**Hand-over: aerial film crew visit**

The crew shoots with a small cinema camera and wants a multirotor camera aircraft with a stabilised, steerable camera head. We sell it as a kit. They add motors, propellers, flight packs, flight controller and camera. We expect 60 a year.

**Camera**
- Up to 2.5 kg and 200 wide x 180 high x 220 mm long, 1/4-20 base thread. Its centre of mass is 60 to 110 mm above the base, and up to 20 mm off balance after a lens change.
- Pan without end at 60 deg/s, roll 40 degrees each way at 60 deg/s, tilt 90 degrees each way at 180 deg/s.
- Horizon held within 0.5 degrees.
- Lens level: no landing gear in shot at any pan angle.
- Standing level, camera and mount clear the ground by 30 mm.

**Aircraft**
- Four motors, or eight for redundancy, each on four M3 screws on a 16 to 25 mm circle.
- Propellers up to 508 mm, tips 100 mm apart.
- At most 1.15 m corner to corner over the motor mounts (van floor).
- Kit at most 4.8 kg; ready to fly 10 kg; leans 20 degrees in fast flight.
- Two 22.2 V flight packs, 1.2 kg each, XT60 plugs, together 80 A and 170 A for seconds.
- Flight controller, 60 x 60 x 40 mm, under a clear cover.
- Two strapped-on radio boxes, 50 mm wide, 300 g together.
- Camera head comes off by hand, without tools.
- Any separate head supply: 7.4 V lithium, 20 minutes.
- Dry weather, dusty sets.

**Cost:** parts and bought-in items under EUR 1,800 a kit.

**Maker:** a general small-batch workshop with machining, sheet metal, welding, printing and plastics moulding, plus the usual suppliers for castings, gears, extrusions, coatings, circuit boards and catalogue parts. It doesn't machine carbon or glass laminate, because of the dust.

## Design

**How many booms fit in 1.15 m**

Propellers of 508 mm with 100 mm between tips put neighbouring motors at least 608 mm apart. The van floor allows a motor radius of about 550 mm. Six booms need a radius of 608 mm and eight need 794 mm, so both are out. Four need only 430 mm. To get eight motors, each boom end carries a motor face above and below.

At 430 mm the propeller tips would pass 27 mm from the hub's rim. I set the radius at 494 mm, which gives 91 mm there, 699 mm between neighbours and 191 mm between tips.

At 10 kg each boom lifts 24.5 N in hover. The lever from the outer clamp's face is 349 mm, so the moment is 8.6 N m. A 20 x 1 mm carbon tube has a section modulus of 270 mm³ and sees 32 MPa. A 16 mm tube would be half as stiff and leave less room for motor leads. Tubes come cut to length, so nobody here machines carbon.

Two acetal clamps, 60 mm apart, hold each boom between hub plates 26 mm apart. The inner one takes 24.5 x 354 / 60 = 145 N. The hub's own screws close the clamps. Six posts near the centre keep the thin plates flat.

**Landing gear that stays out of shot**

Legs on the hub would cross the picture whenever the camera pans. So the landing foot belongs to the camera head and pans with it. A C-shaped spine hangs from the pan joint, runs back and down behind the camera, carries the roll joint and ends in a horseshoe foot. The toes end 10 mm ahead of the tilt axis, behind the lens front. The price is that the whole aircraft stands on its camera head.

Standing, the spine's leg carries 51 N of airframe at 235 mm and 27 N of camera and cradle at 372 mm. With the yoke that is about 24 N m. The leg is two plates 78 mm deep, 45 mm apart.

Phenolic laminate is cheap and routs well, but at about 8 GPa it would have to be eight to nine times as thick as aluminium, and over four times as heavy, for the same stiffness. So the main plates of spine, yoke and foot are 6061 aluminium, and most other flat plates are phenolic. The spine's sides are 1.2 mm. Yoke and foot are boxes of 0.8 mm plates with bonded 0.4 mm webs. On spacers alone the two plates would slide past each other.

**Three axes from one servo size**

Brushless gimbal motors with encoders would be smoother. The cost aim decides for standard metal-geared servos: 1.2 N m at stall, a third of that steady, 750 deg/s unloaded. Gearing also divides the servo's own play.

- **Tilt.** A camera 20 mm off balance needs 2.5 x 9.81 x 0.02 = 0.49 N m. A 3:1 belt gives 1.1 N m steady, 3.4 at stall, at 250 deg/s, and has hardly any backlash.
- **Roll.** It sees the same 0.49 N m, plus about 0.23 from the tilt servo and pulley on the left. Teeth of 100 to 13 give 2.8 N m steady, 8.3 at stall, at 97 deg/s.
- **Pan.** With the aircraft leaning 20 degrees, camera and cradle ask 27 N x 0.137 m x sin 20° = 1.3 N m, even if the spine balanced nothing. Teeth of 110 to 11 give 3.6 N m steady, 10.8 at stall, at 75 deg/s.

The wheels are hobbed acetal on steel pinions. They run dry, which suits open gears on a dusty set. At stall the pan pinion pushes with 1.2 / 0.0069 = 175 N, about 31 MPa at the root of a 10 mm wide acetal tooth. Backlash of 0.08 mm at 68.75 mm radius is 0.07 degrees.

Pan and roll share one joint: a hollow 12 mm steel shaft in two 6901 bearings with centres 57 mm apart. Roll is the hard case. Camera and cradle hang 340 mm ahead of the near bearing, and with the yoke that makes about 10.5 N m. The bearings see about 185 and 220 N, against a static rating above 1 kN. The shaft sees 10,500 / 116 = 90 MPa. Its 9 mm bore takes the tilt servo's lead.

The tilt axis is two 6 mm stub shafts, each in two flanged bearings. Half of camera and cradle, 13.5 N, acts 42 mm from the inner bearing: 27 MPa.

**Balancing the camera**

The cradle arms slide on keys at the tilt axis, which puts the tray's top 21 to 126 mm below it. The camera slides fore and aft in the tray, and the tray slides sideways on its cross tube. At 90 degrees of tilt a camera with its centre 110 mm up tries to turn the tray about that tube with 2.5 x 9.81 x 0.131 = 3.2 N m, so slit clamps grip it at both ends. Between the arms' studs there are 242 mm for the camera.

**No wire across the pan joint**

A slip ring costs money and wears. The head instead carries a two-cell 850 mAh pack, a 10 A fuse, a switch and a 6 V regulator. With all three servos stalled it draws about 8 A. At an average of 1.5 A it lasts 34 minutes. The gyro board sits on a shelf in the spine's top arm.

As none of the head's own wires reach the airframe, removing it is purely mechanical. Hooks on two hangers enter slots in a gear plate, and a lever bars the way out. Turned level, it lets the head slide 10 mm forward and come down. Thumbscrews would be simpler, but they get lost in grass.

The gear plate rides on four silicone dampers. In flight about 4.75 kg hangs there, 12 N each, on the dampers' ribbed bodies. On the ground the airframe presses on their heads. The rubber is squeezed both ways.

**Hub and cover**

Flight packs strap to the hub's left and right lobes, so they balance. A heavy-copper board between the hub plates joins them. Each pack has two XT60 inlets in the hub's rim, one to either side of its lobe. Their leads meet on the board's pads, one from above and one from below. The motors' supply has no fuse, because a blown one would drop the aircraft. The board is 65 mm over its corners and lifts out through the 66 mm eyes of upper hub plate and decks. The controller sits on the upper deck under a formed 0.8 mm polycarbonate dome, inside a ribbed cage.

**Making 60 a year**

Injection tools would never pay at this number. Plates are routed or laser-cut, hangers and pack brackets are folded, and pods are printed in nylon powder. Only the dome and dampers need moulds, and both are simple. Routed tabs get relief holes at their roots, because a cutter leaves a radius there.

The spine is closed first, then the yoke goes on with its shaft, then cradle, column, rails and hub. The far bearing blocks are screwed only after the shafts have set their place. The left stub shaft draws out to free the belt.

**Check against the brief**

- Camera mass: met, 90 MPa in the roll shaft. Size: met, 200 mm wide in 242, with corners that swing 163 mm where the yoke leaves about 180. Height of centre: met, as the tray sets 21 to 126 mm down. The tray's slot takes a 1/4-20 screw, which must still be added to the model. Off balance by 20 mm: met on torque.
- Pan endless, 75 deg/s, about 66 under load: met. Roll 45 degrees each way, 97 deg/s, 89 under load: met in flight; on the ground the cradle can touch at about 21 degrees. Tilt 90 degrees each way, 250 deg/s, 214 under load: met.
- Horizon within 0.5 degrees: to be tested. The motion sensor is on the spine, so it doesn't see the yoke flex, which must be worked out first.
- Landing gear out of shot: met. When the aircraft leans 20 degrees away from the view, the toes come to 75 mm ahead of the tilt axis, but they are 220 mm to the side, outside the view of any common wide lens.
- Ground clearance: not shown. It is 37 mm at the worst camera setting, but I estimate that foot and yoke give about 5 mm of it under load, which leaves 32 for 30. The sag must be calculated before release; to be tested.
- Four or eight motors, screw circles, tip gap: met, with slots for 16 to 25 mm and 191 mm between tips.
- Corner to corner: met, 1.03 m.
- Kit mass: met by estimate, 3.7 kg; 15% more would still be 4.26 kg.
- Ready to fly at 10 kg: kit, camera, packs and radio boxes make 8.9 kg, which leaves 1.1 for motors, propellers and controllers. The crew must say what theirs weigh, for four or eight motors; no answer is in yet. Stresses are low, but thin plates buckle first. I estimate four times the standing load for the spine; to be tested.
- Flight packs: two inlets for each make 20 A per connector and 42.5 A at the peak. A single one would carry 40 A, where some makers allow only 30 A steadily, and 85 A at the peak, over its 60 A rating. So each of the crew's packs needs two XT60 plugs in parallel. Whether they can have them is still to be asked. With only one plug, or one left out, the aircraft must not fly, as a plug that melts in flight drops it. How evenly the two plugs share, the 85 A peak at the board's pads and the straps' grip must be tested.
- Flight controller: met, with 66 mm of height at its corners.
- Radio boxes: met, 57 mm between strap slots. They hang under the column's top plate, as the rails leave only 19 mm above it.
- Head off by hand: met. The radio boxes come off with it, so any leads from them to the airframe must be unplugged first.
- Head supply 7.4 V: met; 20 minutes to be tested.
- Dry, dusty use: to be tested. Gears are open and bearings only shielded.
- Cost: not costed, so EUR 1,800 is unproven until every part is priced, before release. Standard servos, flat plates, bought tubes and no slip ring serve it.

There are no brakes, and no hard stops on roll or tilt. The controller limits travel, but if it fails, both servos can run on, and roll then tears the tilt servo's lead. That stays open until both axes have stops. With the switch off the camera stays put only if balanced.

design.py (build123d, millimetres) builds the pieces and their assembly, and ends with product, the parts list, where each made piece names the folder of its shop programs. Its other words: bodies: what moves as one, the first standing still; joins: how the copies of a body hold; joints: a tree, each at 0 in the pose drawn; after: joints that move first; holds_by: the pair that keeps a setting, or hand, or load; stops: copies that meet at the end of a range; couples: gears, screws, belts and cables; cables: drawn only; order: each copy with the way it comes from, and how far; show: about six seconds of the product at work; carries: the load of its use; yearly: how many are made in a year; spec: the ratings, loads, sizes and flows of such a product; drives: what moves each axis; tools: tool points with their payload. Part 1 of 4:

FILE: design.py
"""Four-boom camera airframe on a three-axis geared head: endless pan, roll and tilt."""

import math

from build123d import *


PAN_POSE = 4
ROLL_POSE = -5
ROLL_RANGE = 45
TILT_RANGE = 90

# Plates, tabs and fasteners
THIN, THICK = 1.5, 2.5  # laminate
SPINE_T, SKIN_T = 1.2, 0.8
WEB_T = 0.4  # the bent webs that are bonded between the plates of yoke and foot
WEB_LAP, WEB_BOND, WEB_RELIEF = 10 * WEB_T, 0.1, 2 * WEB_T  # a web's flange: the width that is glued to the plate, the bond line, and the slit at each end
WEB_FLANGE_L, WEB_FLANGE_OFF = 32, 26  # its length, and how far it stands to either side of the tab
GAP = 45  # between the sides of spine and column, and between the yoke plates
TAB, SHORT_TAB, TAB_PLAY, TAB_LEAD, RELIEF = 14, 8, 0.2, 0.4, 1.5
M3, M3_CLEAR, M3_CORE = 3, 3.4, 2.5
SPACER_D = 5
WASHER_D, WASHER_T, KEY_D = 7, 0.5, 4  # ISO 7089 M3; a hole for a hexagon key
EDGE = 0.3  # lead-in chamfer
EDGE_BREAK = 0.3  # round the outline and windows of the spine's sides and the plates of yoke and foot, on both faces; cut, but not drawn
WEB_BREAK = WEB_T / 4  # likewise round the windows of the outer yoke webs, which keep half their thickness as a land
TUBE_PLAY = 0.1  # of a stock tube in its clamp or eye

# Hub
BOOM_Z, HUB_GAP = 756, 26
HUB_LOW, HUB_HIGH = BOOM_Z - HUB_GAP / 2 - THIN, BOOM_Z + HUB_GAP / 2 + THIN
HUB_R, LOBE_R, LOBE_W, LOBE_ROOT_R, LOBE_ROOT_W = 119, 149, 40, 110, 50
LOBE_HOLE_R, LOBE_HOLE_D = 127, 13
HUB_HOLE_R, HUB_HOLE_D, HUB_EYE_D = 97, 18, 66
HUB_NOTCHES, HUB_NOTCH_D = [(LOBE_R, 270), (HUB_R, 247.5)], 4  # radius and angle of the two that mark the nose
HUB_POST_R, HUB_POST_ANGLES = 42, (67.5, 112.5, 202.5, 247.5, 292.5, 337.5)  # they keep the upper plate flat against the booms' thrust
WIRE_HOLE_R, WIRE_HOLE_D = 57, 30
OUTER_CLAMP_R = 140
INNER_CLAMP_R = 80
CLAMP_W, CLAMP_T, CLAMP_PITCH, SLIT = 38, 10, 29, 2.6
CLEAR_SPACER_D = 11
BOOM_ANGLES = (45, 135, 225, 315)
BETWEEN_LOBES = [22.5 + 45 * k for k in range(8)]

# Booms and pods
BOOM_D, TUBE_D, TUBE_WALL = 20, 22, 1
MOTOR_R, BOOM_START, BOOM_PAST = 494, 73, 4
POD_D, POD_PITCH, POD_MOUTH_D, POD_SCREW_D, POD_SLIT = 44, 35, 14, 3.6, 1.5
POD_SCOOP, POD_SCOOP_RADII, POD_SCOOP_ANGLES = 3, (9.5, 7), (-120, -55, 55, 120)
DISC_D, DISC_T, DISC_HOLE_D, DISC_HOLE_PITCH = 46, 2.5, 8, 30
DISC_SLOT_W, DISC_SHORT_SLOT_R, DISC_SHORT_SLOT_L, HEAD_ROOM_D = 3.2, 10, 3, 6.5
MOTOR_HOLES = (16, 25)  # least and largest spacing of an outrunner's four M3 screws
POD_WAY_D, POD_ROOM_R, POD_ROOM_X = 16, 17.5, 6.5  # open from the boom to both discs and the mouth, for the motor wires

# Decks, dome, cage and mast
DECK_LIFT, DECK_POST = 10, 20
LOWER_DECK_Z = HUB_HIGH + DECK_LIFT
UPPER_DECK_Z = LOWER_DECK_Z + THIN + DECK_POST
LOWER_DECK_R, UPPER_DECK_R, DECK_EYE_D, TALL_POST_R = 98, 84, 66, 39
DECK_SCALLOP_R, DECK_SCALLOP_D, DECK_TIE_R, DECK_TIE_SLOT, DECK_HOLE_R, DECK_EAR_R, DECK_TAB = 107, 32, 64, (18, 4), 62, 6, 16
DECK_WIRE_R, DECK_WIRE_D = 49, 20
DECK_POSTS = [p for a in (-21, 21) for b in (-80, 80) for p in ((a, b), (b, a))]
DOME_LIFT, DOME_T, DOME_RIM_R, DOME_H, DOME_SCREW_R, DOME_NOTCH = 14, 0.8, 108, 95, 105, 4
DOME_STEPS = [(99, 0), (96.5, 26), (94.5, 28), (93, 37), (91, 39), (89, 47), (87, 49)]
DOME_ANGLES = BETWEEN_LOBES[::2]
RING_LIFT, RING_R, RING_W, RING_PAD_R = 20, 120, 9, 129
RING_PAD, RING_EAR_R = (36, 16, 65), 7.5  # a pad's width, depth and flank angle
RING_POSTS = [(x, y) for x in (-92, 92) for y in (-72, 72)]
RIB_Z = HUB_HIGH + RING_LIFT + THIN
RIBS, RIB_GAP, RIB_H, RIB_DEPTH, RIB_IN, RIB_OUT = 5, 10, 109, 16, 109, 127
RIB_TAB_R, RIB_TAB, RIB_SCREWS, RIB_FOOT_SCREW_R, RIB_TOE_H = 29, 10, [(114, 9), (94, 63)], 123, 4
RIB_TOP, RIB_OUT_MID, RIB_IN_MID, RIB_FOOT_H = (18, 42), (103, 68), (87, 59), 14
CROWN_R, CROWN_SCALLOP_R, CROWN_SCALLOP_D, CROWN_SLOT = 41, 44, 30, (8, 4)
MAST_Y, MAST_H, MAST_D = 222, 72, 5

# Flight pack brackets and straps
BRACKET_T, BRACKET_W, BRACKET_H, BRACKET_IN, BRACKET_OUT, BRACKET_SLOT_Z = 1.2, 42, 30, 12, 12.5, 14
BRACKET_R, BRACKET_SLOT = 3, (21, 4)
STRAP_W, STRAP_T = 20, 1.5
RIGHT_LOOP = [(194, 798, 26), (219, 764, 26), (198, 733, 22), (168, 738, 18)]
LEFT_LOOP = [(186, 808, 30), (228, 800, 7), (206, 762, 40), (170, 738, 12)]

# Vibration mount, hangers and rails
DAMPER_X, DAMPER_Y, DAMPER_D, DAMPER_H, DAMPER_SPACER_X, DAMPER_SCREW_Y = 72, 97, 22, 25, 20, 21
DAMPER_HEAD_D, DAMPER_HEAD_T, DAMPER_NECK_D, DAMPER_SPIGOT_D, DAMPER_BARB_D, DAMPER_BARB_L = 21, 4, 16, 8, 11, 4
DAMPER_Z = HUB_LOW - THICK - DAMPER_H
UPPER_BRACKET, LOWER_BRACKET, BRACKET_WINDOW_R = [(-29, 0), (0, -18), (29, 0), (0, 29)], [(-30, 0), (0, -17), (30, 0), (0, 17)], 11
GEAR_PLATE_T, GEAR_PLATE_X, GEAR_FLANGE_H, GEAR_FLANGE_R, GEAR_PLATE_EAR_R = 2, 51, 21, 3, 13
GEAR_BEAM_Y, GEAR_SPAR_X, GEAR_WINDOW_Y = (86, 100), (28, 34), 89
DAMPER_LOW = DAMPER_H - DAMPER_HEAD_T - GEAR_PLATE_T
GEAR_PLATE_Z = DAMPER_Z + DAMPER_LOW
RAIL_Z, RAIL_X, RAIL_D, RAIL_L, RAIL_PLUG_L, RAIL_EYE_D = 684, 48, 12, 240, 12, 18
RAIL_BAR_W, RAIL_BAR_WAIST, RAIL_BAR_HOLLOW_R = 21, 7, 200
HANGER_T, HANGER_Y, HANGER_X, HANGER_TOP, HANGER_HOLES, HANGER_HOLE_D = 1.5, 107, (54, 49), 33, [(-28, 16), (28, 16)], 18
HOOKS, HOOK_W = (-33.5, 0, 33.5), 19
HOOK_SHOULDER, TONGUE_W, TONGUE_L, TONGUE_LEAD, HOOK_PLAY = 2, 14, 8, 1.5, 0.3
HANGERS_Y = (-HANGER_Y, HANGER_Y + HANGER_T)  # their rear faces; all hooks point aft
GEAR_FLANGES_Y = (HANGERS_Y[0] + HOOK_SHOULDER, HANGERS_Y[1] + HOOK_SHOULDER + HOOK_PLAY)  # their front faces
HOOK_Z = RAIL_Z + HANGER_TOP - HANGER_T / 2
RAIL_COLLAR_L = RAIL_L / 2 - HANGER_Y - HANGER_T
LEVER_Z, LEVER_L, LEVER_T, LEVER_BOSS_D, LEVER_W, LEVER_ROUND = 726.5, 35, 6, 15, (9, 5), 1.5
LEVER_SWING, RELEASE = 112, TONGUE_L + 2  # up to the hub plate, and the slide that frees the hooks
STOP_POST = (0, HANGER_Y - RELEASE - SPACER_D / 2)  # the rear hanger meets it where the head comes down
PIVOT_D, PIVOT_BORE, PIVOT_PLAY, PIVOT_FLANGE_D, WAVE_T, CLINCH_D = 5, 3.2, 0.05, 10, 0.5, 4.2  # DIN 137 M5, and a clinch nut M3
WAVE_ROOM = 0.7  # the wave washer's height as fitted, between flat and free
PIVOT_FLANGE_T = HOOK_SHOULDER + HANGER_T + HOOK_PLAY - WAVE_ROOM
PIVOT_L = PIVOT_FLANGE_T + WAVE_ROOM + LEVER_T
RAIL_BRACKET_T, RAIL_BRACKET_SCREW_X, RAIL_BRACKET_SILL, RAIL_NOTCH_D, RAIL_NOTCH_DEPTH = 6, 51, (21, 11), 10, 7
RAIL_WINDOW_X, RAIL_WINDOW_WALL, RAIL_WINDOW_R = (22, 48), 2, 3.2
RAIL_BRACKET_Y = HANGER_Y - RAIL_BRACKET_T / 2

# Wheels and pinions
MODULE, PRESSURE_ANGLE, BACKLASH = 1.25, 20, 0.04
PAN_TEETH, PAN_PINION, PAN_SHIFT = 110, 11, 0.4
ROLL_TEETH, ROLL_PINION, ROLL_SHIFT = 100, 13, 0.3
PAN_CENTRES, ROLL_CENTRES = MODULE * (PAN_TEETH + PAN_PINION) / 2, MODULE * (ROLL_TEETH + ROLL_PINION) / 2
WHEEL_W, WHEEL_RIM, SPOKE_W, WHEEL_HUB_R, SPOKE_SCREW_R = 10, 14, 16, 20, 42
WHEEL_RECESS_W, WHEEL_RECESS_DEPTH = 10, 2.5
WHEEL_BACK_R, WHEEL_BACK_RIM, WHEEL_BACK_DEPTH = 18, 6, 5  # the recess in the inner face
PINION_FACE, PINION_H, PINION_BOSS_D, PINION_HEAD_D = 15, 18, 10, 6

# Pan and roll joints, measured from the wheel's inner face
SHAFT_D, SHAFT_BORE, SHAFT_THREAD_L, SHAFT_PLAY, THREAD_LEAD = 12, 9, 11, 0.02, 0.7
HUB_FLANGE_D, HUB_FLANGE_T, HUB_SPIGOT_D, HUB_NOSE, HUB_SCREW_R = 32, 6, 16, 8, 11.5
HUB_FLAT_L, WHEEL_PIN = 7.7, (3, 24)  # the flat drives a potentiometer; spring pins ISO 8752
SLEEVE_D, SLEEVE_BORE = 15, 12.2
BEARING_D, BEARING_W, BEARING_SLEEVE = 24, 6, 51  # ball bearing 6901
BEARING_SEAT_D = BEARING_D - 0.02  # N7
BLOCK_L, BLOCK_T, BLOCK_BORE, BLOCK_SCREW_X, TAP_DEPTH, DRILL_DEPTH = 30, 8, 21, 12, 7.5, 10
BLOCK_TONGUE, BLOCK_FIT, BLOCK_RELIEF_D = 12, 0.04, 1.7  # the tongues bring both bores of a joint into line
NEAR_BEARING = -HUB_FLANGE_T - HUB_NOSE
FAR_BEARING = NEAR_BEARING - 2 * BEARING_W - BEARING_SLEEVE
SHAFT_END = FAR_BEARING - 9
RING_NUT_D, RING_NUT_T, RING_NUT_PIN_D = 22, 6, 2
SERVO_SEAT = -16
COLLAR_HOLE_D = 6
KEY_FLAT = 0.5  # flats for potentiometers and set screws

# Standard servo, 25-tooth spline
SERVO_L, SERVO_W, SERVO_UP, SERVO_DOWN, SERVO_AXIS = 40.4, 20, 10, 26.7, 10.1
SERVO_EARS, SERVO_EAR_T, SERVO_COLLAR_H, SERVO_LEAD_Z = 54.5, 2.5, 1.6, -17
SERVO_EAR_HOLE_D, SERVO_SET, SERVO_NOTCH = 4.4, 1, (2, 5)  # it slides on its screws, to set the backlash or the belt
SERVO_MID = SERVO_AXIS - SERVO_L / 2
SERVO_HOLES = [(SERVO_MID + x, y) for x in (-24.75, 24.75) for y in (-5, 5)]
SPLINE_D, SPLINE_ROOT_D, SPLINE_TEETH, SPLINE_TOP, SPLINE_GRIP = 5.9, 5.4, 25, 15.4, 3.4
SERVO_STALL, SERVO_SPEED = 1.2, 750  # N m and degrees a second at 6 V

# Column and accessory plate
PAN_Z = 537
COLUMN_Y, COLUMN_UPPER = 58, 60
FLOOR_TOP = PAN_Z + WHEEL_W + THICK
COLUMN_MID_Z = FLOOR_TOP + GAP
ACCESSORY_Z = COLUMN_MID_Z + THICK + COLUMN_UPPER
COLUMN_POST_X, COLUMN_POST_Y = 17, 48
COLUMN_POSTS = [(sx * COLUMN_POST_X, sy * COLUMN_POST_Y) for sx in (-1, 1) for sy in (-1, 1)]
COLUMN_TIES = [(y, z) for y in (-32, 32) for z in (566, 625)]
COLUMN_TABS = (-28, 28)
COLUMN_WINDOW_D = 24
COLUMN_HOLES, COLUMN_HOLE_D = [(0, 573), (0, 622)], 30
ACCESSORY_X, ACCESSORY_Y, ACCESSORY_FLATS, ACCESSORY_CORNER_R = 105, 116, (52, 60), 150
ACCESSORY_SLOT, ACCESSORY_SLOTS = (48, 4), [(x, y) for x in (-99, -38, 38, 99) for y in (-27, 27)]
ACCESSORY_WINDOWS = [(0, (60, 78)), (-76, (84, 38)), (76, (84, 38))]  # y and size
RAIL_BRACKET_BASE = ACCESSORY_Z + THIN - RAIL_Z

# Spine
ROLL_Z, ROLL_Y = 194, 186
BEND_Y, BEND_Z, BEND_IN, BEND_OUT, NOSE_Y, NOSE_Z = 10, 264, 186, 264, -180, 459
SPINE_HOLES = [(-137, 497, 32), (0, 492, 30), (150, 440, 32), (210, 375, 32), (232, 294, 32), (230, 229, 26), (235, 110, 36)]
SPINE_TIES = [(-174, 521), (-174, 484), (-112, 482), (-52, 482), (35, 466), (40, 519), (88, 440), (212, 422), (182, 352), (251, 352), (198, 320), (266, 140), (203, 50), (266, 42)]
SERVO_PLATE_START, SERVO_PLATE_PAST = 25, 44
SERVO_PLATE_TABS = (38, 98)
SERVO_PLATE_SLOT, SERVO_PLATE_SLOT_PITCH = (10, 3.2), (40, 30)
ANKLE_Z = 70
NOSE_PLATE_Z, NOSE_PLATE_Y, NOSE_PLATE_TABS = 469, (-168, -22), (-150, -80)
NOSE_HOLE_Y, NOSE_HOLE_D = -61, 24  # a way to the servo's inner screws
SHELF_Z, SHELF_Y, SHELF_TABS, SHELF_WINDOW_Y, SHELF_WINDOW = 476, (22, 146), (52, 112), 114, (18, 33)
PACK_PLATE_Y, PACK_PLATE_Z, PACK_PLATE_TABS = 256, (214, 330), (230, 290)
PACK_HOLE_Z, PACK_HOLE_D = 250, 20  # a way to the servo's inner screws
SPINE_WEB_START, SPINE_WEB_ANGLE, SPINE_WEB_L, SPINE_WEB_TABS = (151, 474), -50, 112, (14, 92)  # across the bend

# Foot
FOOT_Z, FOOT_GAP = 1.65, 25  # it stands on its button heads
FOOT_TOP = FOOT_Z + 2 * SKIN_T + FOOT_GAP
TOE_X, TOE_Y, TOE_R = 237, -130, 17
HEEL_Y = (189, 265)
FOOT_INSIDE, FOOT_OUTSIDE = [(166, 118), (229, -45), (227, -88)], [(268, -76), (273, -15), (196, 183)]  # two arcs each: middle, joint, middle
FOOT_NECK_Y, FOOT_LEG_Y, FOOT_MID_SPACER = (206, 250), 186, (0, 195)  # the spine's sides straddle the neck
FOOT_SPACERS = [(TOE_X, TOE_Y), (263, -20), (207, 75), (118, 166), (183, 181), (70, 247)]
INNER_FOOT_WEB = (22.6, 210), [(105, -18), (108, -43), (108, -73), (130, -91)]  # its start, and each leg's length and heading
OUTER_FOOT_WEB = (22.6, 246), [(105, -16), (108, -40), (108, -63), (90, -88)]
INNER_FOOT_FLANGES, OUTER_FOOT_FLANGES = (3, 1), (2, -1)  # so many legs from the neck have flanges, to the left (1) or right: toward the other web
FOOT_BLOCK_T, FOOT_BLOCK_WINDOW, FOOT_BLOCK_SCREW_Y = 6, (26, 17), (210, 246)
FOOT_BLOCK_SCREWS = [(s * (GAP - FOOT_BLOCK_T) / 2, y) for s in (-1, 1) for y in FOOT_BLOCK_SCREW_Y]
FOOT_SIDE_SCREWS = [(y, z) for y in (196, 259) for z in (9, 21)]

# Yoke
YOKE_X, YOKE_IN, YOKE_TIP_Y, YOKE_STEP_Y, YOKE_BACK_Y, YOKE_BACK_X = 254, 171, -186, -42, 157, 114
YOKE_IN_Y, YOKE_OUT_Y, YOKE_OUT = -77, -91, 252
YOKE_HOLE_X, YOKE_HOLE_Y, YOKE_HOLE_D, YOKE_WINDOW_Y, YOKE_WINDOW = 198, -12, 36, -108, (27, 78)
YOKE_SPACERS = [(s * x, y) for s in (-1, 1) for x, y in ((44, 95), (109, 63), (109, 142), (181, -39), (221, -39), (201, -180))]
ROLL_COLLAR_L, YOKE_SLEEVE = 24, 42
REAR_WALL_Y = ROLL_Y - WHEEL_W - ROLL_COLLAR_L
FRONT_WALL_Y = REAR_WALL_Y - THIN - YOKE_SLEEVE
CROSS_WALL_X, CROSS_WALL_TABS = 100, (-70, 70)
INNER_YOKE_WEB = (100.5, 108.5), [(79, -41), (103, -82)]
OUTER_YOKE_WEB = (100.5, 134), [(78, -34), (92, -55), (65, -66)]
YOKE_RIB_START, YOKE_RIB = (24, FRONT_WALL_Y + TAB_PLAY / 2), [(YOKE_SLEEVE - TAB_PLAY, 90)]  # between the cross walls, beside the roll shaft
GROMMET_D, GROMMET_HOLE_D, GROMMET_BORE, GROMMET_T = 14, 10, 7, 4
INNER_YOKE_WEB_HOLES = [(1, 90, 12, GROMMET_HOLE_D)]  # leg, distance along it, height and diameter
OUTER_YOKE_WEB_HOLES = [(0, 39, 0, 28), (1, 26, 0, 28), (1, 66, 0, 28)]
INNER_WALL_X, MID_WALL_X, BOX_SPACER = 173, 226, 20
OUTER_WALL_X = MID_WALL_X + THICK + BOX_SPACER
WALL_Y, WALL_TABS, BOX_TIES = (-184, -46), (-165, -76), [(-174, 0), (-52, 14)]
KEY_HOLE_D, POT_HOLE_D, NUT_WINDOW = 20, 22, (60, 22)

# Tilt drive
TILT_Y, BELT_W, BELT_X = -137, 9, 202
BELT_PITCH, BELT_CENTRES, BELT_LAND, BELT_BACK = 3, 59.8, 0.38, 1.2  # HTD 3M, 213 long
TILT_PULLEY, SERVO_PULLEY, PULLEY_FACE, PULLEY_HUB_D, PULLEY_HUB_L = 45, 15, 10.3, 20, 7
TILT_SERVO_Y = TILT_Y + BELT_CENTRES
STUB_D, STUB_IN_X, STUB_OUT_X = 6, 135, 238  # a slip fit: with its set screws eased, it draws out and frees the belt
STUB_COLLAR_D, STUB_COLLAR_L, STUB_NOSE_D, STUB_NOSE_L = 12, 7, 8, 1
F686_D, F686_W, F686_FLANGE_D, F686_FLANGE_T = 13, 5, 15, 1
F686_SEAT_D = F686_D + 0.06  # bonded; a collar on the shaft keeps the flange on its wall
HUB_POT, TILT_POT, POT_H = (SLEEVE_D, 28, 18), (STUB_D, 20, 14), 7.5  # bore, case, screw radius

# Cradle
ARM_X, ARM_T, ARM_W, ARM_TOP, ARM_SLOT, DROP = 131, 2, 24, 30, (-95, 18), 133
ARM_HUB_D, ARM_HUB_L, ARM_STUD_L, ARM_WASHER_T = 12, 10, 12, 1.6  # M6, with a washer ISO 7089
ARM_KEY_W, ARM_KEY_H, ARM_KEY_PLAY, ARM_PIN, ARM_PIN_X = 8, 1.8, 0.15, (2.5, 12), 139  # spring pin ISO 8752
END_CLAMP_Y, END_CLAMP_H, END_CLAMP_PINCH_Y, END_CLAMP_SCREWS = (-31, 27), 38, 19, [(-22, -11), (-22, 11)]
TRAY_W, TRAY_L, TRAY_T, TRAY_SLOT_X, TRAY_SLOT_L, TRAY_SINK_W, TRAY_SINK = 87, 122, 8, 28, 94, 6.5, 4
TRAY_SKIN, TRAY_POCKET_L, TRAY_POCKETS = 3, 116, [(9, 23, 5.5), (33, 41, 3.5)]  # from, to and corner radius
CAMERA_SLOT = (84, 6.6)  # for a 1/4-20 camera screw
CAMERA_RECESS = (92, 12)  # its head passes over the cross tube
PAYLOAD, CAMERA_CENTRE = 2.5, 90  # kg, and its height above the tray

# Electrics
BOARD_T, BOARD_LIFT = 1.6, 5
POWER_BOARD_W, POWER_PAD_R, POWER_PAD_PITCH = 60, 23, 7  # it lifts out through the eyes of hub and decks
POWER_BOARD_HOLES, POWER_BAR_W = [(0, -24), (0, 24)], 14
PACK_PAD_R, PACK_PAD_PITCH = 21, 9
XT60_FLANGE, XT60_SCREWS, XT60_PINS = (34, 16, 4), [(-12.5, 0), (12.5, 0)], 3.6  # panel connector XT60E-M, with two M3 nuts
XT60_SHELL, XT60_PROUD, XT60_NOSE, XT60_GRIP, XT60_PLAY = (16, 8.6, 14), 4, (14, 6.6, 7), 14, 0.6
XT60_BACK = XT60_PROUD - XT60_SHELL[2]
INLET_R, INLET_ANGLES, INLET_W, INLET_TABS = 111, (22.5, 157.5, 337.5, 202.5), 40, (-11, 11)  # right and left pack, then the second inlet of each
TIE_W, TIE_T = 2.5, 1  # cable tie 2.5 x 100
LEAD_D, BUSH_D, BUSH_BORE, BUSH_L = 2.4, 11, 6, 6
GYRO_BOARD, GYRO_BOARD_Y = (40, 78), 64
GYRO_BOARD_HOLES = [(x, y) for x in (-15, 15) for y in (-34, 34)]
SOCKETS = {"roll": (-12, 24), "aux": (0, 24), "tilt": (12, 24), "receiver": (-12, 12), "pan": (12, 12)}
SUPPLY_SOCKET = (0, 12)
SENSOR_SOCKET = (-12, -25)  # 3.3 V for the pan potentiometer, in a series of its own, so that its lead fits no 6 V socket
SUPPLY_PINS = [(SUPPLY_SOCKET[0] + s * 3.96 / 2, SUPPLY_SOCKET[1] + 0.5) for s in (-1, 1)]  # JST VH
XH, VH, PH = (9.9, 5.8, 7), (7.9, 8.5, 9.4), (7.9, 4.5, 6)  # JST XH 3-way, VH 2-way and PH 3-way sockets
PLUG_PROUD, PLUG_GRIP = 3, 0.04
PACK, PACK_Z, PACK_TIE_Z, PACK_STRAP_W = (60, 30, 14), 246, 254, 12
PACK_SOCKET_X, PACK_SOCKET_Z, PANEL_X, FUSE_Z, SWITCH_Z = -12, 309, 9, 288, 312
FUSE_D, FUSE_DEPTH, SWITCH_PANEL = 12, 24, 1
REGULATOR, REGULATOR_Y, RECEIVER, RECEIVER_Y = (17, 43, 8), 62, (36, 20, 8), 135

# Round rocker switch
SWITCH_HOLE = 20  # hole in the panel
SWITCH_BEZEL = 23  # bezel's diameter
SWITCH_LIP = 2  # bezel's height above the panel
SWITCH_PANEL_MIN = 0.8  # thinnest panel
SWITCH_PANEL_MAX = 2.5  # thickest panel
SWITCH_DEPTH = 14  # body behind the panel's front, without terminals
SWITCH_BALL = 16.6  # rocker's diameter
SWITCH_TIP = 10  # rocker's tilt to either side
SWITCH_TABS = [(0, -3.5), (0, 3.5)]  # terminals' places
SWITCH_TAB = 4.8  # terminals' width
SWITCH_TAB_T = 0.8  # terminals' thickness
SWITCH_TAB_L = 8  # terminals' length

# Brass post of the power board
POST_M = 3  # both threads, major diameter
POST_PITCH = 0.5  # thread pitch
POST_L = 8  # length of the hexagon, the height that it gives
POST_STUD = 6  # stud length
POST_AF = 5.5  # width across flats
POST_DEPTH = 6  # female thread depth

LOW = (Align.CENTER, Align.CENTER, Align.MIN)
HIGH = (Align.CENTER, Align.CENTER, Align.MAX)
UP, DOWN, RIGHT, LEFT, BACK, FRONT = (0, 0, 1), (0, 0, -1), (1, 0, 0), (-1, 0, 0), (0, 1, 0), (0, -1, 0)


def at(x=0, y=0, z=0, up=UP, along=None):
    return Plane((x, y, z), x_dir=along or (BACK if up[0] else RIGHT), z_dir=up).location


def polar(radius, angle):
    return radius * math.cos(math.radians(angle)), radius * math.sin(math.radians(angle))


def lobe_screws(radius, angles):
    return [Rot(0, 0, a) * Pos(radius, s * CLAMP_PITCH / 2) for a in angles for s in (-1, 1)]


# One frame for each damper: x along its two spacers, y toward the hub.
DAMPERS = [at(sx * DAMPER_X, sy * DAMPER_Y, along=(-sy, sx, 0)) for sx in (-1, 1) for sy in (-1, 1)]
DAMPER_SPACERS = [d * Pos(s * DAMPER_SPACER_X, 0) for d in DAMPERS for s in (-1, 1)]
DAMPER_SCREWS = [d * Pos(0, DAMPER_SCREW_Y) for d in DAMPERS]
HUB_SCREWS = [polar(HUB_SCREW_R, 90 * k) for k in range(4)]  # on a wheel's spokes
BETWEEN_SCREWS = [polar(HUB_SCREW_R, 45 + 90 * k) for k in range(4)]
WHEEL_PINS, HUB_PINS, COLLAR_HOLES = BETWEEN_SCREWS[::2], HUB_SCREWS[1::2], BETWEEN_SCREWS[1::2]  # a hub stands at 45 degrees to its wheel


# ---- Sketch features


def corners(sketch):
    """The vertices at which the outline kinks."""
    ends = [(e @ k, e % k) for e in sketch.edges() for k in (0, 1)]
    ways = [(v, [way for point, way in ends if (point - Vector(v)).length < 1e-4]) for v in sketch.vertices()]
    return [v for v, pair in ways if len(pair) == 2 and abs(pair[0].dot(pair[1])) < 0.9995]


def holes(points, diameter=M3_CLEAR):
    with Locations(*points):
        Circle(diameter / 2, mode=Mode.SUBTRACT)


def slots(points, thickness, rotation=0, length=TAB):
    """Round-ended slots for the tabs of a plate of that thickness, with the same play both ways."""
    with Locations(*points):
        SlotCenterToCenter(length + TAB_PLAY - 2 * math.sqrt(TAB_PLAY * (2 * thickness + TAB_PLAY) / 4), thickness + TAB_PLAY, rotation, mode=Mode.SUBTRACT)


def tab(length, height):
    """A pair of tabs, end to end, with their lead-ins."""
    with BuildSketch(mode=Mode.PRIVATE) as pair:
        Rectangle(length, height)
        chamfer(pair.vertices(), TAB_LEAD)
    return pair.sketch


def tabbed(span, tabs, width=GAP, y=0, length=TAB, reach=THIN):
    """A cross plate along x, with relieved tabs on both long edges."""
    pair = tab(length, width + 2 * reach)
    with Locations((sum(span) / 2, y)):
        Rectangle(span[1] - span[0], width)
    with Locations(*[(x, y) for x in tabs]):
        add(pair)
        with GridLocations(length + 2 * RELIEF, width, 2, 2):
            Circle(RELIEF, mode=Mode.SUBTRACT)


SKIN_REACH = SKIN_T + TAB_LEAD
WEB_REACH = SKIN_T  # a web's thin tabs end flush with the plates, where no hand meets their edges


def leg_frames(start, legs):
    """The frame at the start of each leg of a bent web, and one at its end."""
    frames = [Location(start, legs[0][1])]
    for (length, angle), (_, onward) in zip(legs, legs[1:] + legs[-1:]):
        frames.append(Location(frames[-1].position + Vector(*polar(length, angle)), onward))
    return frames


def web_slots(start, legs):
    """For the tab in the middle of each leg of a web, and of its mirror image."""
    middles = [f * Pos(length / 2, 0) for f, (length, _) in zip(leg_frames(start, legs), legs)]
    with Locations(*middles, *[Location((-m.position.X, m.position.Y), -m.orientation.Z) for m in middles]):
        SlotCenterToCenter(TAB, SKIN_T, mode=Mode.SUBTRACT)


def flange_places(legs, count):
    """The leg of each pair of flanges, and the distance along it."""
    return [(leg, length / 2 + s * WEB_FLANGE_OFF) for leg, (length, _) in enumerate(legs[:count]) for s in (-1, 1)]


def flange_root(height):
    """Where a flange's bend begins, from the web's centre line."""
    return height / 2 - WEB_BOND - 2 * WEB_T


def flange_notches(height):
    """What a pair of flanges takes out of a web's edges, with a relief at each end."""
    with BuildSketch(mode=Mode.PRIVATE) as notches:
        with Locations((0, flange_root(height))):
            Rectangle(WEB_FLANGE_L + 2 * WEB_RELIEF, 2 * WEB_RELIEF, align=(Align.CENTER, Align.MIN))
            with GridLocations(WEB_FLANGE_L + WEB_RELIEF, 0, 2, 1):
                SlotCenterToCenter(WEB_T, WEB_RELIEF, 90)
        mirror(about=Plane.XZ)
    return notches.sketch


def flange_section(height, side):
    """A pair of flanges with their bends; x = 0 is the middle of the web."""
    centre = Pos(side * 1.5 * WEB_T, flange_root(height))
    bend = centre * bend_section(WEB_T, Align.MAX if side > 0 else Align.MIN)
    with BuildSketch(mode=Mode.PRIVATE) as section:
        add(bend)
        with Locations(centre * Pos(side * WEB_LAP / 2, 1.5 * WEB_T)):
            Rectangle(WEB_LAP, WEB_T)
        mirror(about=Plane.XZ)
    return section.sketch


def make_web(legs, height, windows=(), flanges=(0, 1)):
    """A bent strip that stands by itself between two plates."""
    frames, pair = leg_frames((0, 0), legs), tab(TAB, height + 2 * WEB_REACH)
    notches, section = flange_notches(height), flange_section(height, flanges[1])
    faces = [Plane(f * at(up=FRONT)) for f in frames]
    turns = [0] + [a - b for (_, a), (_, b) in zip(legs, legs[1:])] + [0]
    right, left = ([(f * Pos(-side * math.tan(math.radians(turn / 2)), side)).position for f, turn in zip(frames, turns)] for side in (-WEB_T / 2, WEB_T / 2))
    with BuildPart() as web:
        with BuildSketch() as band:
            Polygon(*[tuple(p)[:2] for p in right + left[::-1]], align=None)
            for bends, radius in ((right[1:-1], WEB_T), (left[1:-1], 2 * WEB_T)):
                for point in bends:
                    fillet(band.vertices().sort_by_distance(point)[0], radius)
        extrude(amount=height / 2, both=True)
        for face, (length, _) in zip(faces, legs):
            with BuildSketch(face):
                with Locations((length / 2, 0)):
                    add(pair)
            extrude(amount=WEB_T / 2, both=True)
        for leg, along, z, diameter in windows:
            with Locations(faces[leg].location * Pos(along, z)):
                Cylinder(diameter / 2, 2 * WEB_T, mode=Mode.SUBTRACT)
        for leg, along in flange_places(legs, flanges[0]):
            with BuildSketch(frames[leg] * at(along, up=FRONT)):
                add(notches)
            extrude(amount=WEB_T, both=True, mode=Mode.SUBTRACT)
            with BuildSketch(frames[leg] * at(along, up=RIGHT)):
                add(section)
            extrude(amount=WEB_FLANGE_L / 2, both=True)
    return web.part


def servo_window(place):
    with BuildSketch(mode=Mode.PRIVATE) as window:
        with Locations((SERVO_MID, 0)):
            Rectangle(SERVO_L + 2 * SERVO_SET, SERVO_W + 0.8)
        with Locations((SERVO_AXIS + SERVO_SET, 0)):  # for the lead
            Rectangle(2 * SERVO_NOTCH[0] + 1, SERVO_NOTCH[1])
        fillet([v for v in window.vertices() if abs(v.Y) > SERVO_NOTCH[1] or v.X > SERVO_AXIS + 2 * SERVO_SET], 1.6)
    with Locations(place):
        add(window.sketch, mode=Mode.SUBTRACT)
        holes(SERVO_HOLES)


def xt60_window(place):
    with Locations(place):
        RectangleRounded(XT60_SHELL[0] + XT60_PLAY, XT60_SHELL[1] + XT60_PLAY, 2, mode=Mode.SUBTRACT)
        holes(XT60_SCREWS)


def bend_section(thickness, side):
    """The upper quarter of a bend about the origin, with an inner radius of one thickness."""
    with BuildSketch(mode=Mode.PRIVATE) as section:
        Circle(2 * thickness)
        Circle(thickness, mode=Mode.SUBTRACT)
        Rectangle(2 * thickness, 2 * thickness, align=(side, Align.MIN), mode=Mode.INTERSECT)
    return section.sketch


def side_hole(place, depth=TAP_DEPTH, drilled=DRILL_DEPTH):
    """A blind M3 thread, into the face at place."""
    with Locations(place):
        Cylinder(M3 / 2, depth, align=HIGH, mode=Mode.SUBTRACT)
        Cylinder(M3_CORE / 2, drilled, align=HIGH, mode=Mode.SUBTRACT)


def involute(teeth, shift):
    """A spur gear's outline, with a tooth on +x."""
    pitch, angle = MODULE * teeth / 2, math.radians(PRESSURE_ANGLE)
    base, tip, root = pitch * math.cos(angle), pitch + MODULE * (1 + shift), pitch - MODULE * (1.25 - shift)
    half = (MODULE * (math.pi / 2 + 2 * shift * math.tan(angle)) - BACKLASH) / (2 * pitch) + math.tan(angle) - angle
    start = max(base, root)

    def flank(radius, k, side):
        roll = math.acos(min(base / radius, 1))
        return polar(radius, 360 * k / teeth + side * math.degrees(half - math.tan(roll) + roll))

    edges = []
    for k in range(teeth):
        for side in (-1, 1):
            edges.append(Edge.make_three_point_arc(*[flank(r, k, side) for r in (start, (start + tip) / 2, tip)]))
            if root < base:
                edges.append(Edge.make_line(flank(root, k, side), flank(base, k, side)))
        edges.append(Edge.make_line(flank(tip, k, -1), flank(tip, k, 1)))
        edges.append(Edge.make_line(flank(root, k, 1), flank(root, k + 1, -1)))
    face = Face(Wire(edges))
    return face if face.normal_at().Z > 0 else -face


def spline_points(play=0):
    return [polar(((SPLINE_ROOT_D if k % 2 else SPLINE_D) - play) / 2, 180 * k / SPLINE_TEETH) for k in range(2 * SPLINE_TEETH)]


def turned(outside, inside, length, edge=EDGE):
    """A sleeve with broken edges, standing on z = 0."""
    with BuildPart() as sleeve:
        Cylinder(outside / 2, length, align=LOW)
        if edge:
            chamfer(sleeve.edges().filter_by(GeomType.CIRCLE), edge)
        if inside:
            Cylinder(inside / 2, length, align=LOW, mode=Mode.SUBTRACT)
    return sleeve.part




INLETS = [Rot(0, 0, a) * at(INLET_R, 0, BOOM_Z, RIGHT) for a in INLET_ANGLES]
HUB_POSTS = [polar(HUB_POST_R, a) for a in HUB_POST_ANGLES]


def hub_outline():
    with BuildSketch() as outline:
        Circle(HUB_R)
        with PolarLocations(0, 8):
            Polygon((LOBE_ROOT_R, -LOBE_ROOT_W / 2), (LOBE_R, -LOBE_W / 2), (LOBE_R, LOBE_W / 2), (LOBE_ROOT_R, LOBE_ROOT_W / 2), align=None)
        Circle(LOBE_R - EDGE, mode=Mode.INTERSECT)
        fillet(corners(outline), 4)
        holes([polar(*notch) for notch in HUB_NOTCHES], HUB_NOTCH_D)
        holes([polar(WIRE_HOLE_R, 45 * k) for k in range(8)], WIRE_HOLE_D)
        slots([Rot(0, 0, a) * Pos(INLET_R + THIN / 2, y) for a in INLET_ANGLES for y in INLET_TABS], THIN, 90, SHORT_TAB)
        holes(lobe_screws(OUTER_CLAMP_R, range(0, 360, 45)) + lobe_screws(INNER_CLAMP_R, BOOM_ANGLES) + HUB_POSTS)
    return outline.sketch


def make_lower_hub_plate():
    with BuildSketch() as eye:  # a bar across it carries the power board
        Circle(HUB_EYE_D / 2)
        Rectangle(POWER_BAR_W, 2 * HUB_EYE_D, mode=Mode.SUBTRACT)
        fillet(corners(eye), 4)
    with BuildPart() as plate:
        with BuildSketch():
            add(hub_outline())
            add(eye.sketch, mode=Mode.SUBTRACT)
            holes([polar(LOBE_HOLE_R, 90 * k) for k in range(4)], LOBE_HOLE_D)
            holes([polar(HUB_HOLE_R, 22.5 * k) for k in range(16)], HUB_HOLE_D)
            holes([p for p in DAMPER_SPACERS if abs(p.position.X) > DAMPER_X] + DAMPER_SCREWS + POWER_BOARD_HOLES)
        extrude(amount=THIN)
    return plate.part


def make_upper_hub_plate():
    with BuildPart() as plate:
        with BuildSketch():
            add(hub_outline())
            Circle(HUB_EYE_D / 2, mode=Mode.SUBTRACT)
            holes([polar(LOBE_HOLE_R, 45 * k) for k in range(8)], LOBE_HOLE_D)
            holes(DECK_POSTS + RING_POSTS + [polar(DOME_SCREW_R, a) for a in DOME_ANGLES])
        extrude(amount=THIN)
    return plate.part


def make_inlet_plate():
    with BuildPart() as plate:
        with BuildSketch():
            tabbed((-INLET_W / 2, INLET_W / 2), INLET_TABS, HUB_GAP, length=SHORT_TAB)
            xt60_window(Pos())
        extrude(amount=THIN)
    return plate.part


BOOM_L, CROSS_TUBE_L = MOTOR_R + BOOM_PAST - BOOM_START, 2 * ARM_X - 1


def make_boom():
    return turned(BOOM_D, BOOM_D - 2 * TUBE_WALL, BOOM_L)


def make_tube_clamp(tube, slit=SLIT):
    with BuildPart() as clamp:
        with BuildSketch():
            RectangleRounded(CLAMP_W, HUB_GAP, 1)
            Circle((tube + TUBE_PLAY) / 2, mode=Mode.SUBTRACT)
            if slit:
                Rectangle(CLAMP_W, slit, align=(Align.MIN, Align.CENTER), mode=Mode.SUBTRACT)
        extrude(amount=CLAMP_T)
        with Locations(*[at(s * CLAMP_PITCH / 2, HUB_GAP / 2, CLAMP_T / 2, BACK) for s in (-1, 1)]):
            Hole(M3_CLEAR / 2)
    return clamp.part


def make_boom_clamp():
    return make_tube_clamp(BOOM_D)


def make_tray_clamp():
    return make_tube_clamp(TUBE_D)


def make_lobe_block():
    return make_tube_clamp(BOOM_D, slit=0)


def make_clear_spacer():
    return turned(CLEAR_SPACER_D, M3_CLEAR, HUB_GAP)


def make_pod():
    with BuildPart() as pod:
        with BuildSketch():
            Circle(POD_D / 2)
            holes([(0, -POD_PITCH / 2), (0, POD_PITCH / 2)], POD_SCREW_D)
            with PolarLocations(sum(MOTOR_HOLES) / 4, 4, 45):  # room for the heads of the motor screws
                SlotCenterToCenter((MOTOR_HOLES[1] - MOTOR_HOLES[0]) / 2, HEAD_ROOM_D, mode=Mode.SUBTRACT)
            Circle(DISC_HOLE_D / 2, mode=Mode.SUBTRACT)
        extrude(amount=HUB_GAP / 2, both=True)
        with BuildSketch() as room:
            Circle(POD_ROOM_R)
            with Locations((POD_ROOM_X, 0)):
                Rectangle(POD_D, POD_D, align=(Align.MIN, Align.CENTER), mode=Mode.INTERSECT)
            fillet(corners(room), 2)
        extrude(amount=HUB_GAP / 2, both=True, mode=Mode.SUBTRACT)
        with BuildSketch(Plane.YZ.offset(BOOM_PAST)):
            Circle(BOOM_D / 2 + TUBE_PLAY)
        extrude(amount=-POD_D, mode=Mode.SUBTRACT)
        with BuildSketch(Plane.YZ):
            Circle(POD_WAY_D / 2)
        extrude(amount=POD_ROOM_X + 1, mode=Mode.SUBTRACT)
        with BuildSketch(Plane.YZ.offset(POD_ROOM_X)):
            Circle(POD_MOUTH_D / 2)
        extrude(amount=POD_D, mode=Mode.SUBTRACT)
        with BuildSketch(*[Plane((*polar(POD_D / 2 - POD_SCOOP, a), 0), x_dir=UP, z_dir=(*polar(1, a), 0)) for a in POD_SCOOP_ANGLES]):
            Ellipse(*POD_SCOOP_RADII)
        extrude(amount=2 * POD_SCOOP, mode=Mode.SUBTRACT)
        Box(2 * POD_D, POD_D, POD_SLIT, align=(Align.CENTER, Align.MIN, Align.CENTER), mode=Mode.SUBTRACT)
    return pod.part


def make_motor_disc():
    with BuildPart() as disc:
        with BuildSketch():
            Circle(DISC_D / 2)
            holes([(x, 0) for x in (-DISC_HOLE_PITCH / 2, 0, DISC_HOLE_PITCH / 2)], DISC_HOLE_D)
            holes([(0, -POD_PITCH / 2), (0, POD_PITCH / 2)])
            with PolarLocations(sum(MOTOR_HOLES) / 4, 4, 45):
                SlotCenterToCenter((MOTOR_HOLES[1] - MOTOR_HOLES[0]) / 2, DISC_SLOT_W, mode=Mode.SUBTRACT)
            with PolarLocations(DISC_SHORT_SLOT_R, 2, 90):
                SlotCenterToCenter(DISC_SHORT_SLOT_L, DISC_SLOT_W, mode=Mode.SUBTRACT)
        extrude(amount=DISC_T)
    return disc.part


def make_lower_deck():
    with BuildPart() as deck:
        with BuildSketch() as outline:
            Circle(LOWER_DECK_R)
            holes([polar(DECK_SCALLOP_R, a) for a in BETWEEN_LOBES], DECK_SCALLOP_D)
            fillet(corners(outline), 4)
            Circle(HUB_EYE_D / 2, mode=Mode.SUBTRACT)
            holes(DECK_POSTS)
            holes([polar(DECK_WIRE_R, 45 * k) for k in range(8)], DECK_WIRE_D)
            with PolarLocations(DECK_TIE_R, 8, BETWEEN_LOBES[0]):  # for cable ties
                SlotOverall(*DECK_TIE_SLOT, 90, mode=Mode.SUBTRACT)
        extrude(amount=THIN)
    return deck.part


def make_upper_deck():
    with BuildPart() as deck:
        with BuildSketch() as outline:
            Circle(UPPER_DECK_R)
            with Locations(*DECK_POSTS):
                Circle(DECK_EAR_R)
            with PolarLocations(UPPER_DECK_R - 2, 4, 45):
                Rectangle(DECK_TAB, DECK_TAB)
            fillet(corners(outline), 2)
            Circle(DECK_EYE_D / 2, mode=Mode.SUBTRACT)
            holes(DECK_POSTS + [polar(TALL_POST_R, 90 * k) for k in range(4)] + [polar(DECK_HOLE_R, a) for a in BETWEEN_LOBES])
        extrude(amount=THIN)
    return deck.part


def dome_room():
    """The section of the room under the dome, with a slab below its rim."""
    right = [(DOME_RIM_R + 20, -10), (DOME_RIM_R + 20, 0), *DOME_STEPS]
    with BuildSketch() as room:
        with BuildLine():
            Polyline(*[(-r, z) for r, z in right[::-1]], *right)
            ThreePointArc(right[-1], (0, DOME_H - DOME_T), (-right[-1][0], right[-1][1]))
        make_face()
        fillet([v for v in corners(room) if abs(v.X) < DOME_RIM_R], 2)
    return room.sketch

def make_dome():
    room = dome_room()
    with BuildPart() as dome:
        with BuildSketch(Plane.XZ):
            add(room)
            offset(amount=DOME_T)
            add(room, mode=Mode.SUBTRACT)
            Rectangle(DOME_RIM_R, 2 * DOME_H, align=(Align.MIN, Align.MIN), mode=Mode.INTERSECT)
        revolve(axis=Axis.Z)
        with BuildSketch():
            with PolarLocations(DOME_SCREW_R + 4, 4, DOME_ANGLES[0]):
                SlotCenterToCenter(8, DOME_NOTCH)
        extrude(amount=2 * DOME_T, mode=Mode.SUBTRACT)
    return dome.part


def make_cage_ring():
    with BuildPart() as ring:
        with BuildSketch() as outline:
            Circle(RING_R)
            with PolarLocations(RING_PAD_R - RING_PAD[1] / 2, RIBS, -90):
                Trapezoid(*RING_PAD, rotation=-90)
            Circle(RING_R - RING_W, mode=Mode.SUBTRACT)
            with Locations(*RING_POSTS):
                Circle(RING_EAR_R)
            fillet(corners(outline), 3)
            holes(RING_POSTS + [polar(RIB_FOOT_SCREW_R, -90 + 360 / RIBS * k) for k in range(RIBS)])
        extrude(amount=THIN)
    return ring.part


def make_rib():
    top, under, neck = RIB_H, RIB_H - RIB_DEPTH, RIB_TOP[1]
    with BuildPart() as rib:
        with BuildSketch():
            with BuildLine():
                Line((neck, under), (neck, top))
                ThreePointArc((neck, top), RIB_OUT_MID, (RIB_OUT, 0))
                Line((RIB_OUT, 0), (RIB_IN, 0))
                ThreePointArc((RIB_IN, 0), RIB_IN_MID, (neck, under))
            make_face()
            tabbed(RIB_TOP, [RIB_TAB_R], RIB_DEPTH, (top + under) / 2, RIB_TAB)
            holes(RIB_SCREWS)
        extrude(amount=THIN)
    return rib.part


def make_rib_foot():
    step = RIB_FOOT_SCREW_R - 4
    with BuildPart() as foot:
        with BuildSketch() as outline:
            Polygon((RIB_IN, 0), (RIB_OUT + 1, 0), (RIB_OUT + 1, RIB_TOE_H), (step, RIB_TOE_H), (step, RIB_FOOT_H), (RIB_IN, RIB_FOOT_H), align=None)
            fillet(outline.vertices().sort_by_distance((step, RIB_TOE_H))[0], 1.3)
            holes(RIB_SCREWS[:1])
        extrude(amount=RIB_GAP)
        with Locations(at(RIB_FOOT_SCREW_R, RIB_TOE_H, RIB_GAP / 2, BACK)):
            Hole(M3_CLEAR / 2)
    return foot.part


def make_crown():
    with BuildPart() as crown:
        with BuildSketch() as outline:
            Circle(CROWN_R)
            with PolarLocations(CROWN_SCALLOP_R, RIBS, 90):
                Circle(CROWN_SCALLOP_D / 2, mode=Mode.SUBTRACT)
            fillet(corners(outline), 2)
            with PolarLocations(RIB_TAB_R, RIBS, -90):
                slots([(0, s * (RIB_GAP + THIN) / 2) for s in (-1, 1)], THIN, length=RIB_TAB)
                SlotOverall(*CROWN_SLOT, mode=Mode.SUBTRACT)
            holes([(0, 0)])
        extrude(amount=THIN)
    return crown.part


def make_mast_plate():
    with BuildPart() as plate:
        with BuildSketch() as outline:
            Polygon((-LOBE_W / 2, OUTER_CLAMP_R - 6), (LOBE_W / 2, OUTER_CLAMP_R - 6), (LOBE_W / 2, LOBE_R), (7, MAST_Y + 7), (-7, MAST_Y + 7), (-LOBE_W / 2, LOBE_R), align=None)
            fillet(outline.vertices(), 4)
            holes(lobe_screws(OUTER_CLAMP_R, [90]) + [(0, MAST_Y)])
        extrude(amount=THIN)
    return plate.part


def make_mast():
    with BuildPart() as mast:
        add(turned(MAST_D, 0, MAST_H))
        side_hole(at(up=DOWN))
    return mast.part


def make_pack_bracket():
    t, x = BRACKET_T, BRACKET_OUT
    with BuildPart() as bracket:
        with BuildSketch(Plane.XZ) as side:
            Polygon((-BRACKET_IN, 0), (x + t, 0), (x + t, BRACKET_H), (x, BRACKET_H), (x, t), (-BRACKET_IN, t), align=None)
            fillet(side.vertices().sort_by_distance((x, t))[0], t)
            fillet(side.vertices().sort_by_distance((x + t, 0))[0], 2 * t)
        extrude(amount=BRACKET_W / 2, both=True)
        fillet(bracket.edges().filter_by(Axis.X).group_by(Axis.Z)[-1] + bracket.edges().filter_by(Axis.Z).group_by(Axis.X)[0], BRACKET_R)
        with Locations(*[(0, s * CLAMP_PITCH / 2, t) for s in (-1, 1)]):
            Hole(M3_CLEAR / 2)
        with BuildSketch(Plane.YZ.offset(x)):
            with Locations((0, BRACKET_SLOT_Z)):
                SlotCenterToCenter(*BRACKET_SLOT)
        extrude(amount=t, mode=Mode.SUBTRACT)
    return bracket.part


def make_pack_strap(loop, buckle):
    inner, outer = OUTER_CLAMP_R + BRACKET_OUT - STRAP_T, OUTER_CLAMP_R + BRACKET_OUT + BRACKET_T + 0.5
    slot, top = HUB_HIGH + BRACKET_SLOT_Z - 0.8, HUB_HIGH + BRACKET_H + STRAP_T
    path = [(inner, slot, 2), (inner, top, 2), *loop, (outer, HUB_LOW + 6, 10), (outer, slot, 1)][::-1]
    with BuildPart() as strap:
        with BuildSketch(Plane.XZ) as band:
            Polygon(*[p[:2] for p in path], align=None)
            for x, z, radius in path:
                fillet(band.vertices().sort_by_distance((x, z))[0], radius)
            offset(amount=-STRAP_T, mode=Mode.SUBTRACT)
        extrude(amount=STRAP_W / 2, both=True)
        with BuildSketch(Plane.XZ):  # the buckle, or the loose end of the strap
            with Locations((219, 797) if buckle else (162, 801.8)):
                RectangleRounded(*((7, 16, 2, -25) if buckle else (46, 3, 1, -5)))
        extrude(amount=STRAP_W / 2 + (3 if buckle else 0), both=True)
    return strap.part


# ---- Vibration mount and rails


def make_upper_damper_bracket():
    with BuildPart() as bracket:
        with BuildSketch() as outline:
            Polygon(*UPPER_BRACKET, align=None)
            fillet(outline.vertices(), 5)
            RegularPolygon(BRACKET_WINDOW_R, 3, rotation=-90, mode=Mode.SUBTRACT)
            fillet(corners(outline), 2)
            holes([(-DAMPER_SPACER_X, 0), (DAMPER_SPACER_X, 0), (0, DAMPER_SCREW_Y)])
        extrude(amount=THICK)
    return bracket.part


def make_lower_damper_bracket():
    with BuildPart() as bracket:
        with BuildSketch() as outline:
            Polygon(*LOWER_BRACKET, align=None)
            fillet(outline.vertices(), 5)
            Circle(DAMPER_SPIGOT_D / 2, mode=Mode.SUBTRACT)
            holes([(-DAMPER_SPACER_X, 0), (DAMPER_SPACER_X, 0)])
        extrude(amount=THICK)
    return bracket.part


def make_damper():  # its head bears all round the upper bracket's window, and its barb keeps it in the lower bracket
    rib, waist, neck, head = DAMPER_LOW / 3, DAMPER_D / 2 - 1.5, DAMPER_NECK_D / 2, DAMPER_HEAD_D / 2
    spigot, groove = DAMPER_SPIGOT_D / 2, DAMPER_LOW + GEAR_PLATE_T
    with BuildPart() as damper:
        with BuildSketch(Plane.XZ) as section:
            with BuildLine():
                Polyline((waist, 0), (spigot, 0), (spigot, -THICK), (DAMPER_BARB_D / 2, -THICK), (spigot - 1, -THICK - DAMPER_BARB_L), (0, -THICK - DAMPER_BARB_L),
                         (0, DAMPER_H), (head - 1, DAMPER_H), (head, DAMPER_H - 1), (head, groove), (neck, groove), (neck, DAMPER_LOW), (waist, DAMPER_LOW))
                for k in range(3):
                    ThreePointArc((waist, k * rib), (DAMPER_D / 2, (k + 0.5) * rib), (waist, (k + 1) * rib))
            make_face()
            fillet([v for v in section.vertices() if 0 < v.Y < DAMPER_LOW - 1], 0.5)
        revolve(axis=Axis.Z)
    return damper.part


GEAR_BENDS_Y = (GEAR_FLANGES_Y[0] + 2 * GEAR_PLATE_T, GEAR_FLANGES_Y[1] - GEAR_PLATE_T)  # where the two bends begin


def gear_plate_top():
    """Two beams with an ear at each end, and two spars."""
    with BuildSketch() as top:
        with GridLocations(0, sum(GEAR_BEAM_Y), 1, 2):
            Rectangle(2 * DAMPER_X, GEAR_BEAM_Y[1] - GEAR_BEAM_Y[0])
        Rectangle(2 * GEAR_SPAR_X[1], 2 * GEAR_BEAM_Y[1])
        with GridLocations(2 * DAMPER_X, 2 * DAMPER_Y, 2, 2):
            Circle(GEAR_PLATE_EAR_R)
        fillet(corners(top), 2)
        with Locations((0, sum(GEAR_BENDS_Y) / 2)):
            with GridLocations(0, GEAR_BENDS_Y[1] - GEAR_BENDS_Y[0] - 12, 1, 2):
                Rectangle(2 * GEAR_PLATE_X, 12)
        RectangleRounded(2 * GEAR_SPAR_X[0], 2 * GEAR_WINDOW_Y, 2, mode=Mode.SUBTRACT)
        holes(DAMPERS, DAMPER_NECK_D)
        holes([STOP_POST])
    return top.sketch


def gear_flange():
    """A flange below its bend, with a slot for each hook; y = 0 is the plate's underside."""
    with BuildSketch() as flange:
        with Locations((0, -GEAR_PLATE_T)):
            Rectangle(2 * GEAR_PLATE_X, GEAR_FLANGE_H - GEAR_PLATE_T, align=(Align.CENTER, Align.MAX))
        fillet(flange.vertices().group_by(Axis.Y)[0], GEAR_FLANGE_R)
        with Locations(*[(x, HOOK_Z - GEAR_PLATE_Z) for x in HOOKS]):
            SlotCenterToCenter(TONGUE_W, GEAR_PLATE_T, mode=Mode.SUBTRACT)
    return flange.sketch


def make_gear_plate():
    t, flange = GEAR_PLATE_T, gear_flange()
    with BuildPart() as plate:
        extrude(gear_plate_top(), amount=t, dir=UP)
        with BuildSketch(Plane.YZ):
            for y, side in zip(GEAR_BENDS_Y, (Align.MAX, Align.MIN)):
                add(Pos(y, -t) * bend_section(t, side))
        extrude(amount=GEAR_PLATE_X, both=True)
        for y in GEAR_FLANGES_Y:
            extrude(Plane.XZ.offset(-y) * flange, amount=t, dir=BACK)
        with Locations(at(0, GEAR_FLANGES_Y[0], LEVER_Z - GEAR_PLATE_Z, FRONT)):
            Hole(CLINCH_D / 2, t)
    return plate.part


def hanger_web():
    """The hanger's face, up to where its three hooks bend."""
    bend = HANGER_TOP - 2 * HANGER_T
    with BuildSketch() as web:
        SlotCenterToCenter(2 * RAIL_X, RAIL_EYE_D)
        Polygon((-HANGER_X[0], 0), (HANGER_X[0], 0), (HANGER_X[1], bend - 1), (-HANGER_X[1], bend - 1), align=None)
        fillet(corners(web), 3)
        with Locations(*[(x, bend - 1) for x in HOOKS]):
            Rectangle(HOOK_W, 2)
        holes([(-RAIL_X, 0), (RAIL_X, 0)], RAIL_D + 2 * TUBE_PLAY)
        holes(HANGER_HOLES, HANGER_HOLE_D)
    return web.sketch


def hanger_hooks():
    """The hooks beyond their bend: a shoulder that stops on the flange, and a tongue; y = 0 is the hanger's rear face."""
    with BuildSketch() as hooks:
        with Locations(*[(x, HOOK_SHOULDER) for x in HOOKS]):
            Rectangle(TONGUE_W, TONGUE_L, align=(Align.CENTER, Align.MIN))
            Rectangle(HOOK_W, HOOK_SHOULDER - HANGER_T, align=(Align.CENTER, Align.MAX))
        chamfer(hooks.vertices().group_by(Axis.Y)[-1], TONGUE_LEAD)
    return hooks.sketch


def make_hanger():
    t = HANGER_T
    with BuildPart() as hanger:
        extrude(Plane.XZ * hanger_web(), amount=t, dir=FRONT)
        with BuildSketch(*[Plane.YZ.offset(x) for x in HOOKS]):
            add(Pos(t, HANGER_TOP - 2 * t) * bend_section(t, Align.MAX))
        extrude(amount=HOOK_W / 2, both=True)
        extrude(Pos(0, 0, HANGER_TOP - t) * hanger_hooks(), amount=t, dir=UP)
    return hanger.part


def make_lever():  # hanging, it bars the front hanger; turned level, it lets the head slide forward out of the slots
    with BuildPart() as lever:
        with BuildSketch() as outline:
            Circle(LEVER_BOSS_D / 2)
            Polygon((-LEVER_W[0] / 2, 0), (-LEVER_W[1] / 2, -LEVER_L), (LEVER_W[1] / 2, -LEVER_L), (LEVER_W[0] / 2, 0), align=None)
            fillet(corners(outline), 2.2)
        extrude(amount=LEVER_T)
        fillet(lever.edges().group_by(Axis.Z)[-1], LEVER_ROUND)
        Hole(PIVOT_D / 2)
    return lever.part


def make_lever_bush():
    with BuildPart() as bush:
        add(turned(PIVOT_FLANGE_D, 0, PIVOT_FLANGE_T))
        add(turned(PIVOT_D - PIVOT_PLAY, 0, PIVOT_L, EDGE / 2))
        Hole(PIVOT_BORE / 2)
    return bush.part


def make_rail():
    return turned(RAIL_D, RAIL_D - 2 * TUBE_WALL, RAIL_L)


def make_rail_plug():
    return turned(RAIL_D - 2 * TUBE_WALL - TUBE_PLAY, M3, RAIL_PLUG_L)


def make_rail_collar():
    return turned(RAIL_EYE_D, RAIL_D + TUBE_PLAY, RAIL_COLLAR_L)


def make_rail_bar():
    with BuildPart() as bar:
        with BuildSketch() as outline:
            SlotCenterToCenter(2 * RAIL_X, RAIL_BAR_W)
            with Locations((0, -RAIL_BAR_WAIST - RAIL_BAR_HOLLOW_R)):
                Circle(RAIL_BAR_HOLLOW_R, mode=Mode.SUBTRACT)
            holes([(-RAIL_X, 0), (RAIL_X, 0)])
        extrude(amount=THIN)
    return bar.part


def rail_bracket_face():
    base, side, (sill_x, sill_h) = RAIL_BRACKET_BASE, RAIL_X + RAIL_EYE_D / 2, RAIL_BRACKET_SILL
    brow_x, brow_y = polar(RAIL_EYE_D / 2, 135)
    with BuildSketch() as face:
        with BuildLine():
            Polyline((0, base), (side, base), (side, 0))
            RadiusArc((side, 0), (RAIL_X + brow_x, brow_y), -RAIL_EYE_D / 2)
            Polyline((RAIL_X + brow_x, brow_y), (sill_x, base + sill_h), (0, base + sill_h))
            mirror(about=Plane.YZ)
        make_face()
    return face.sketch
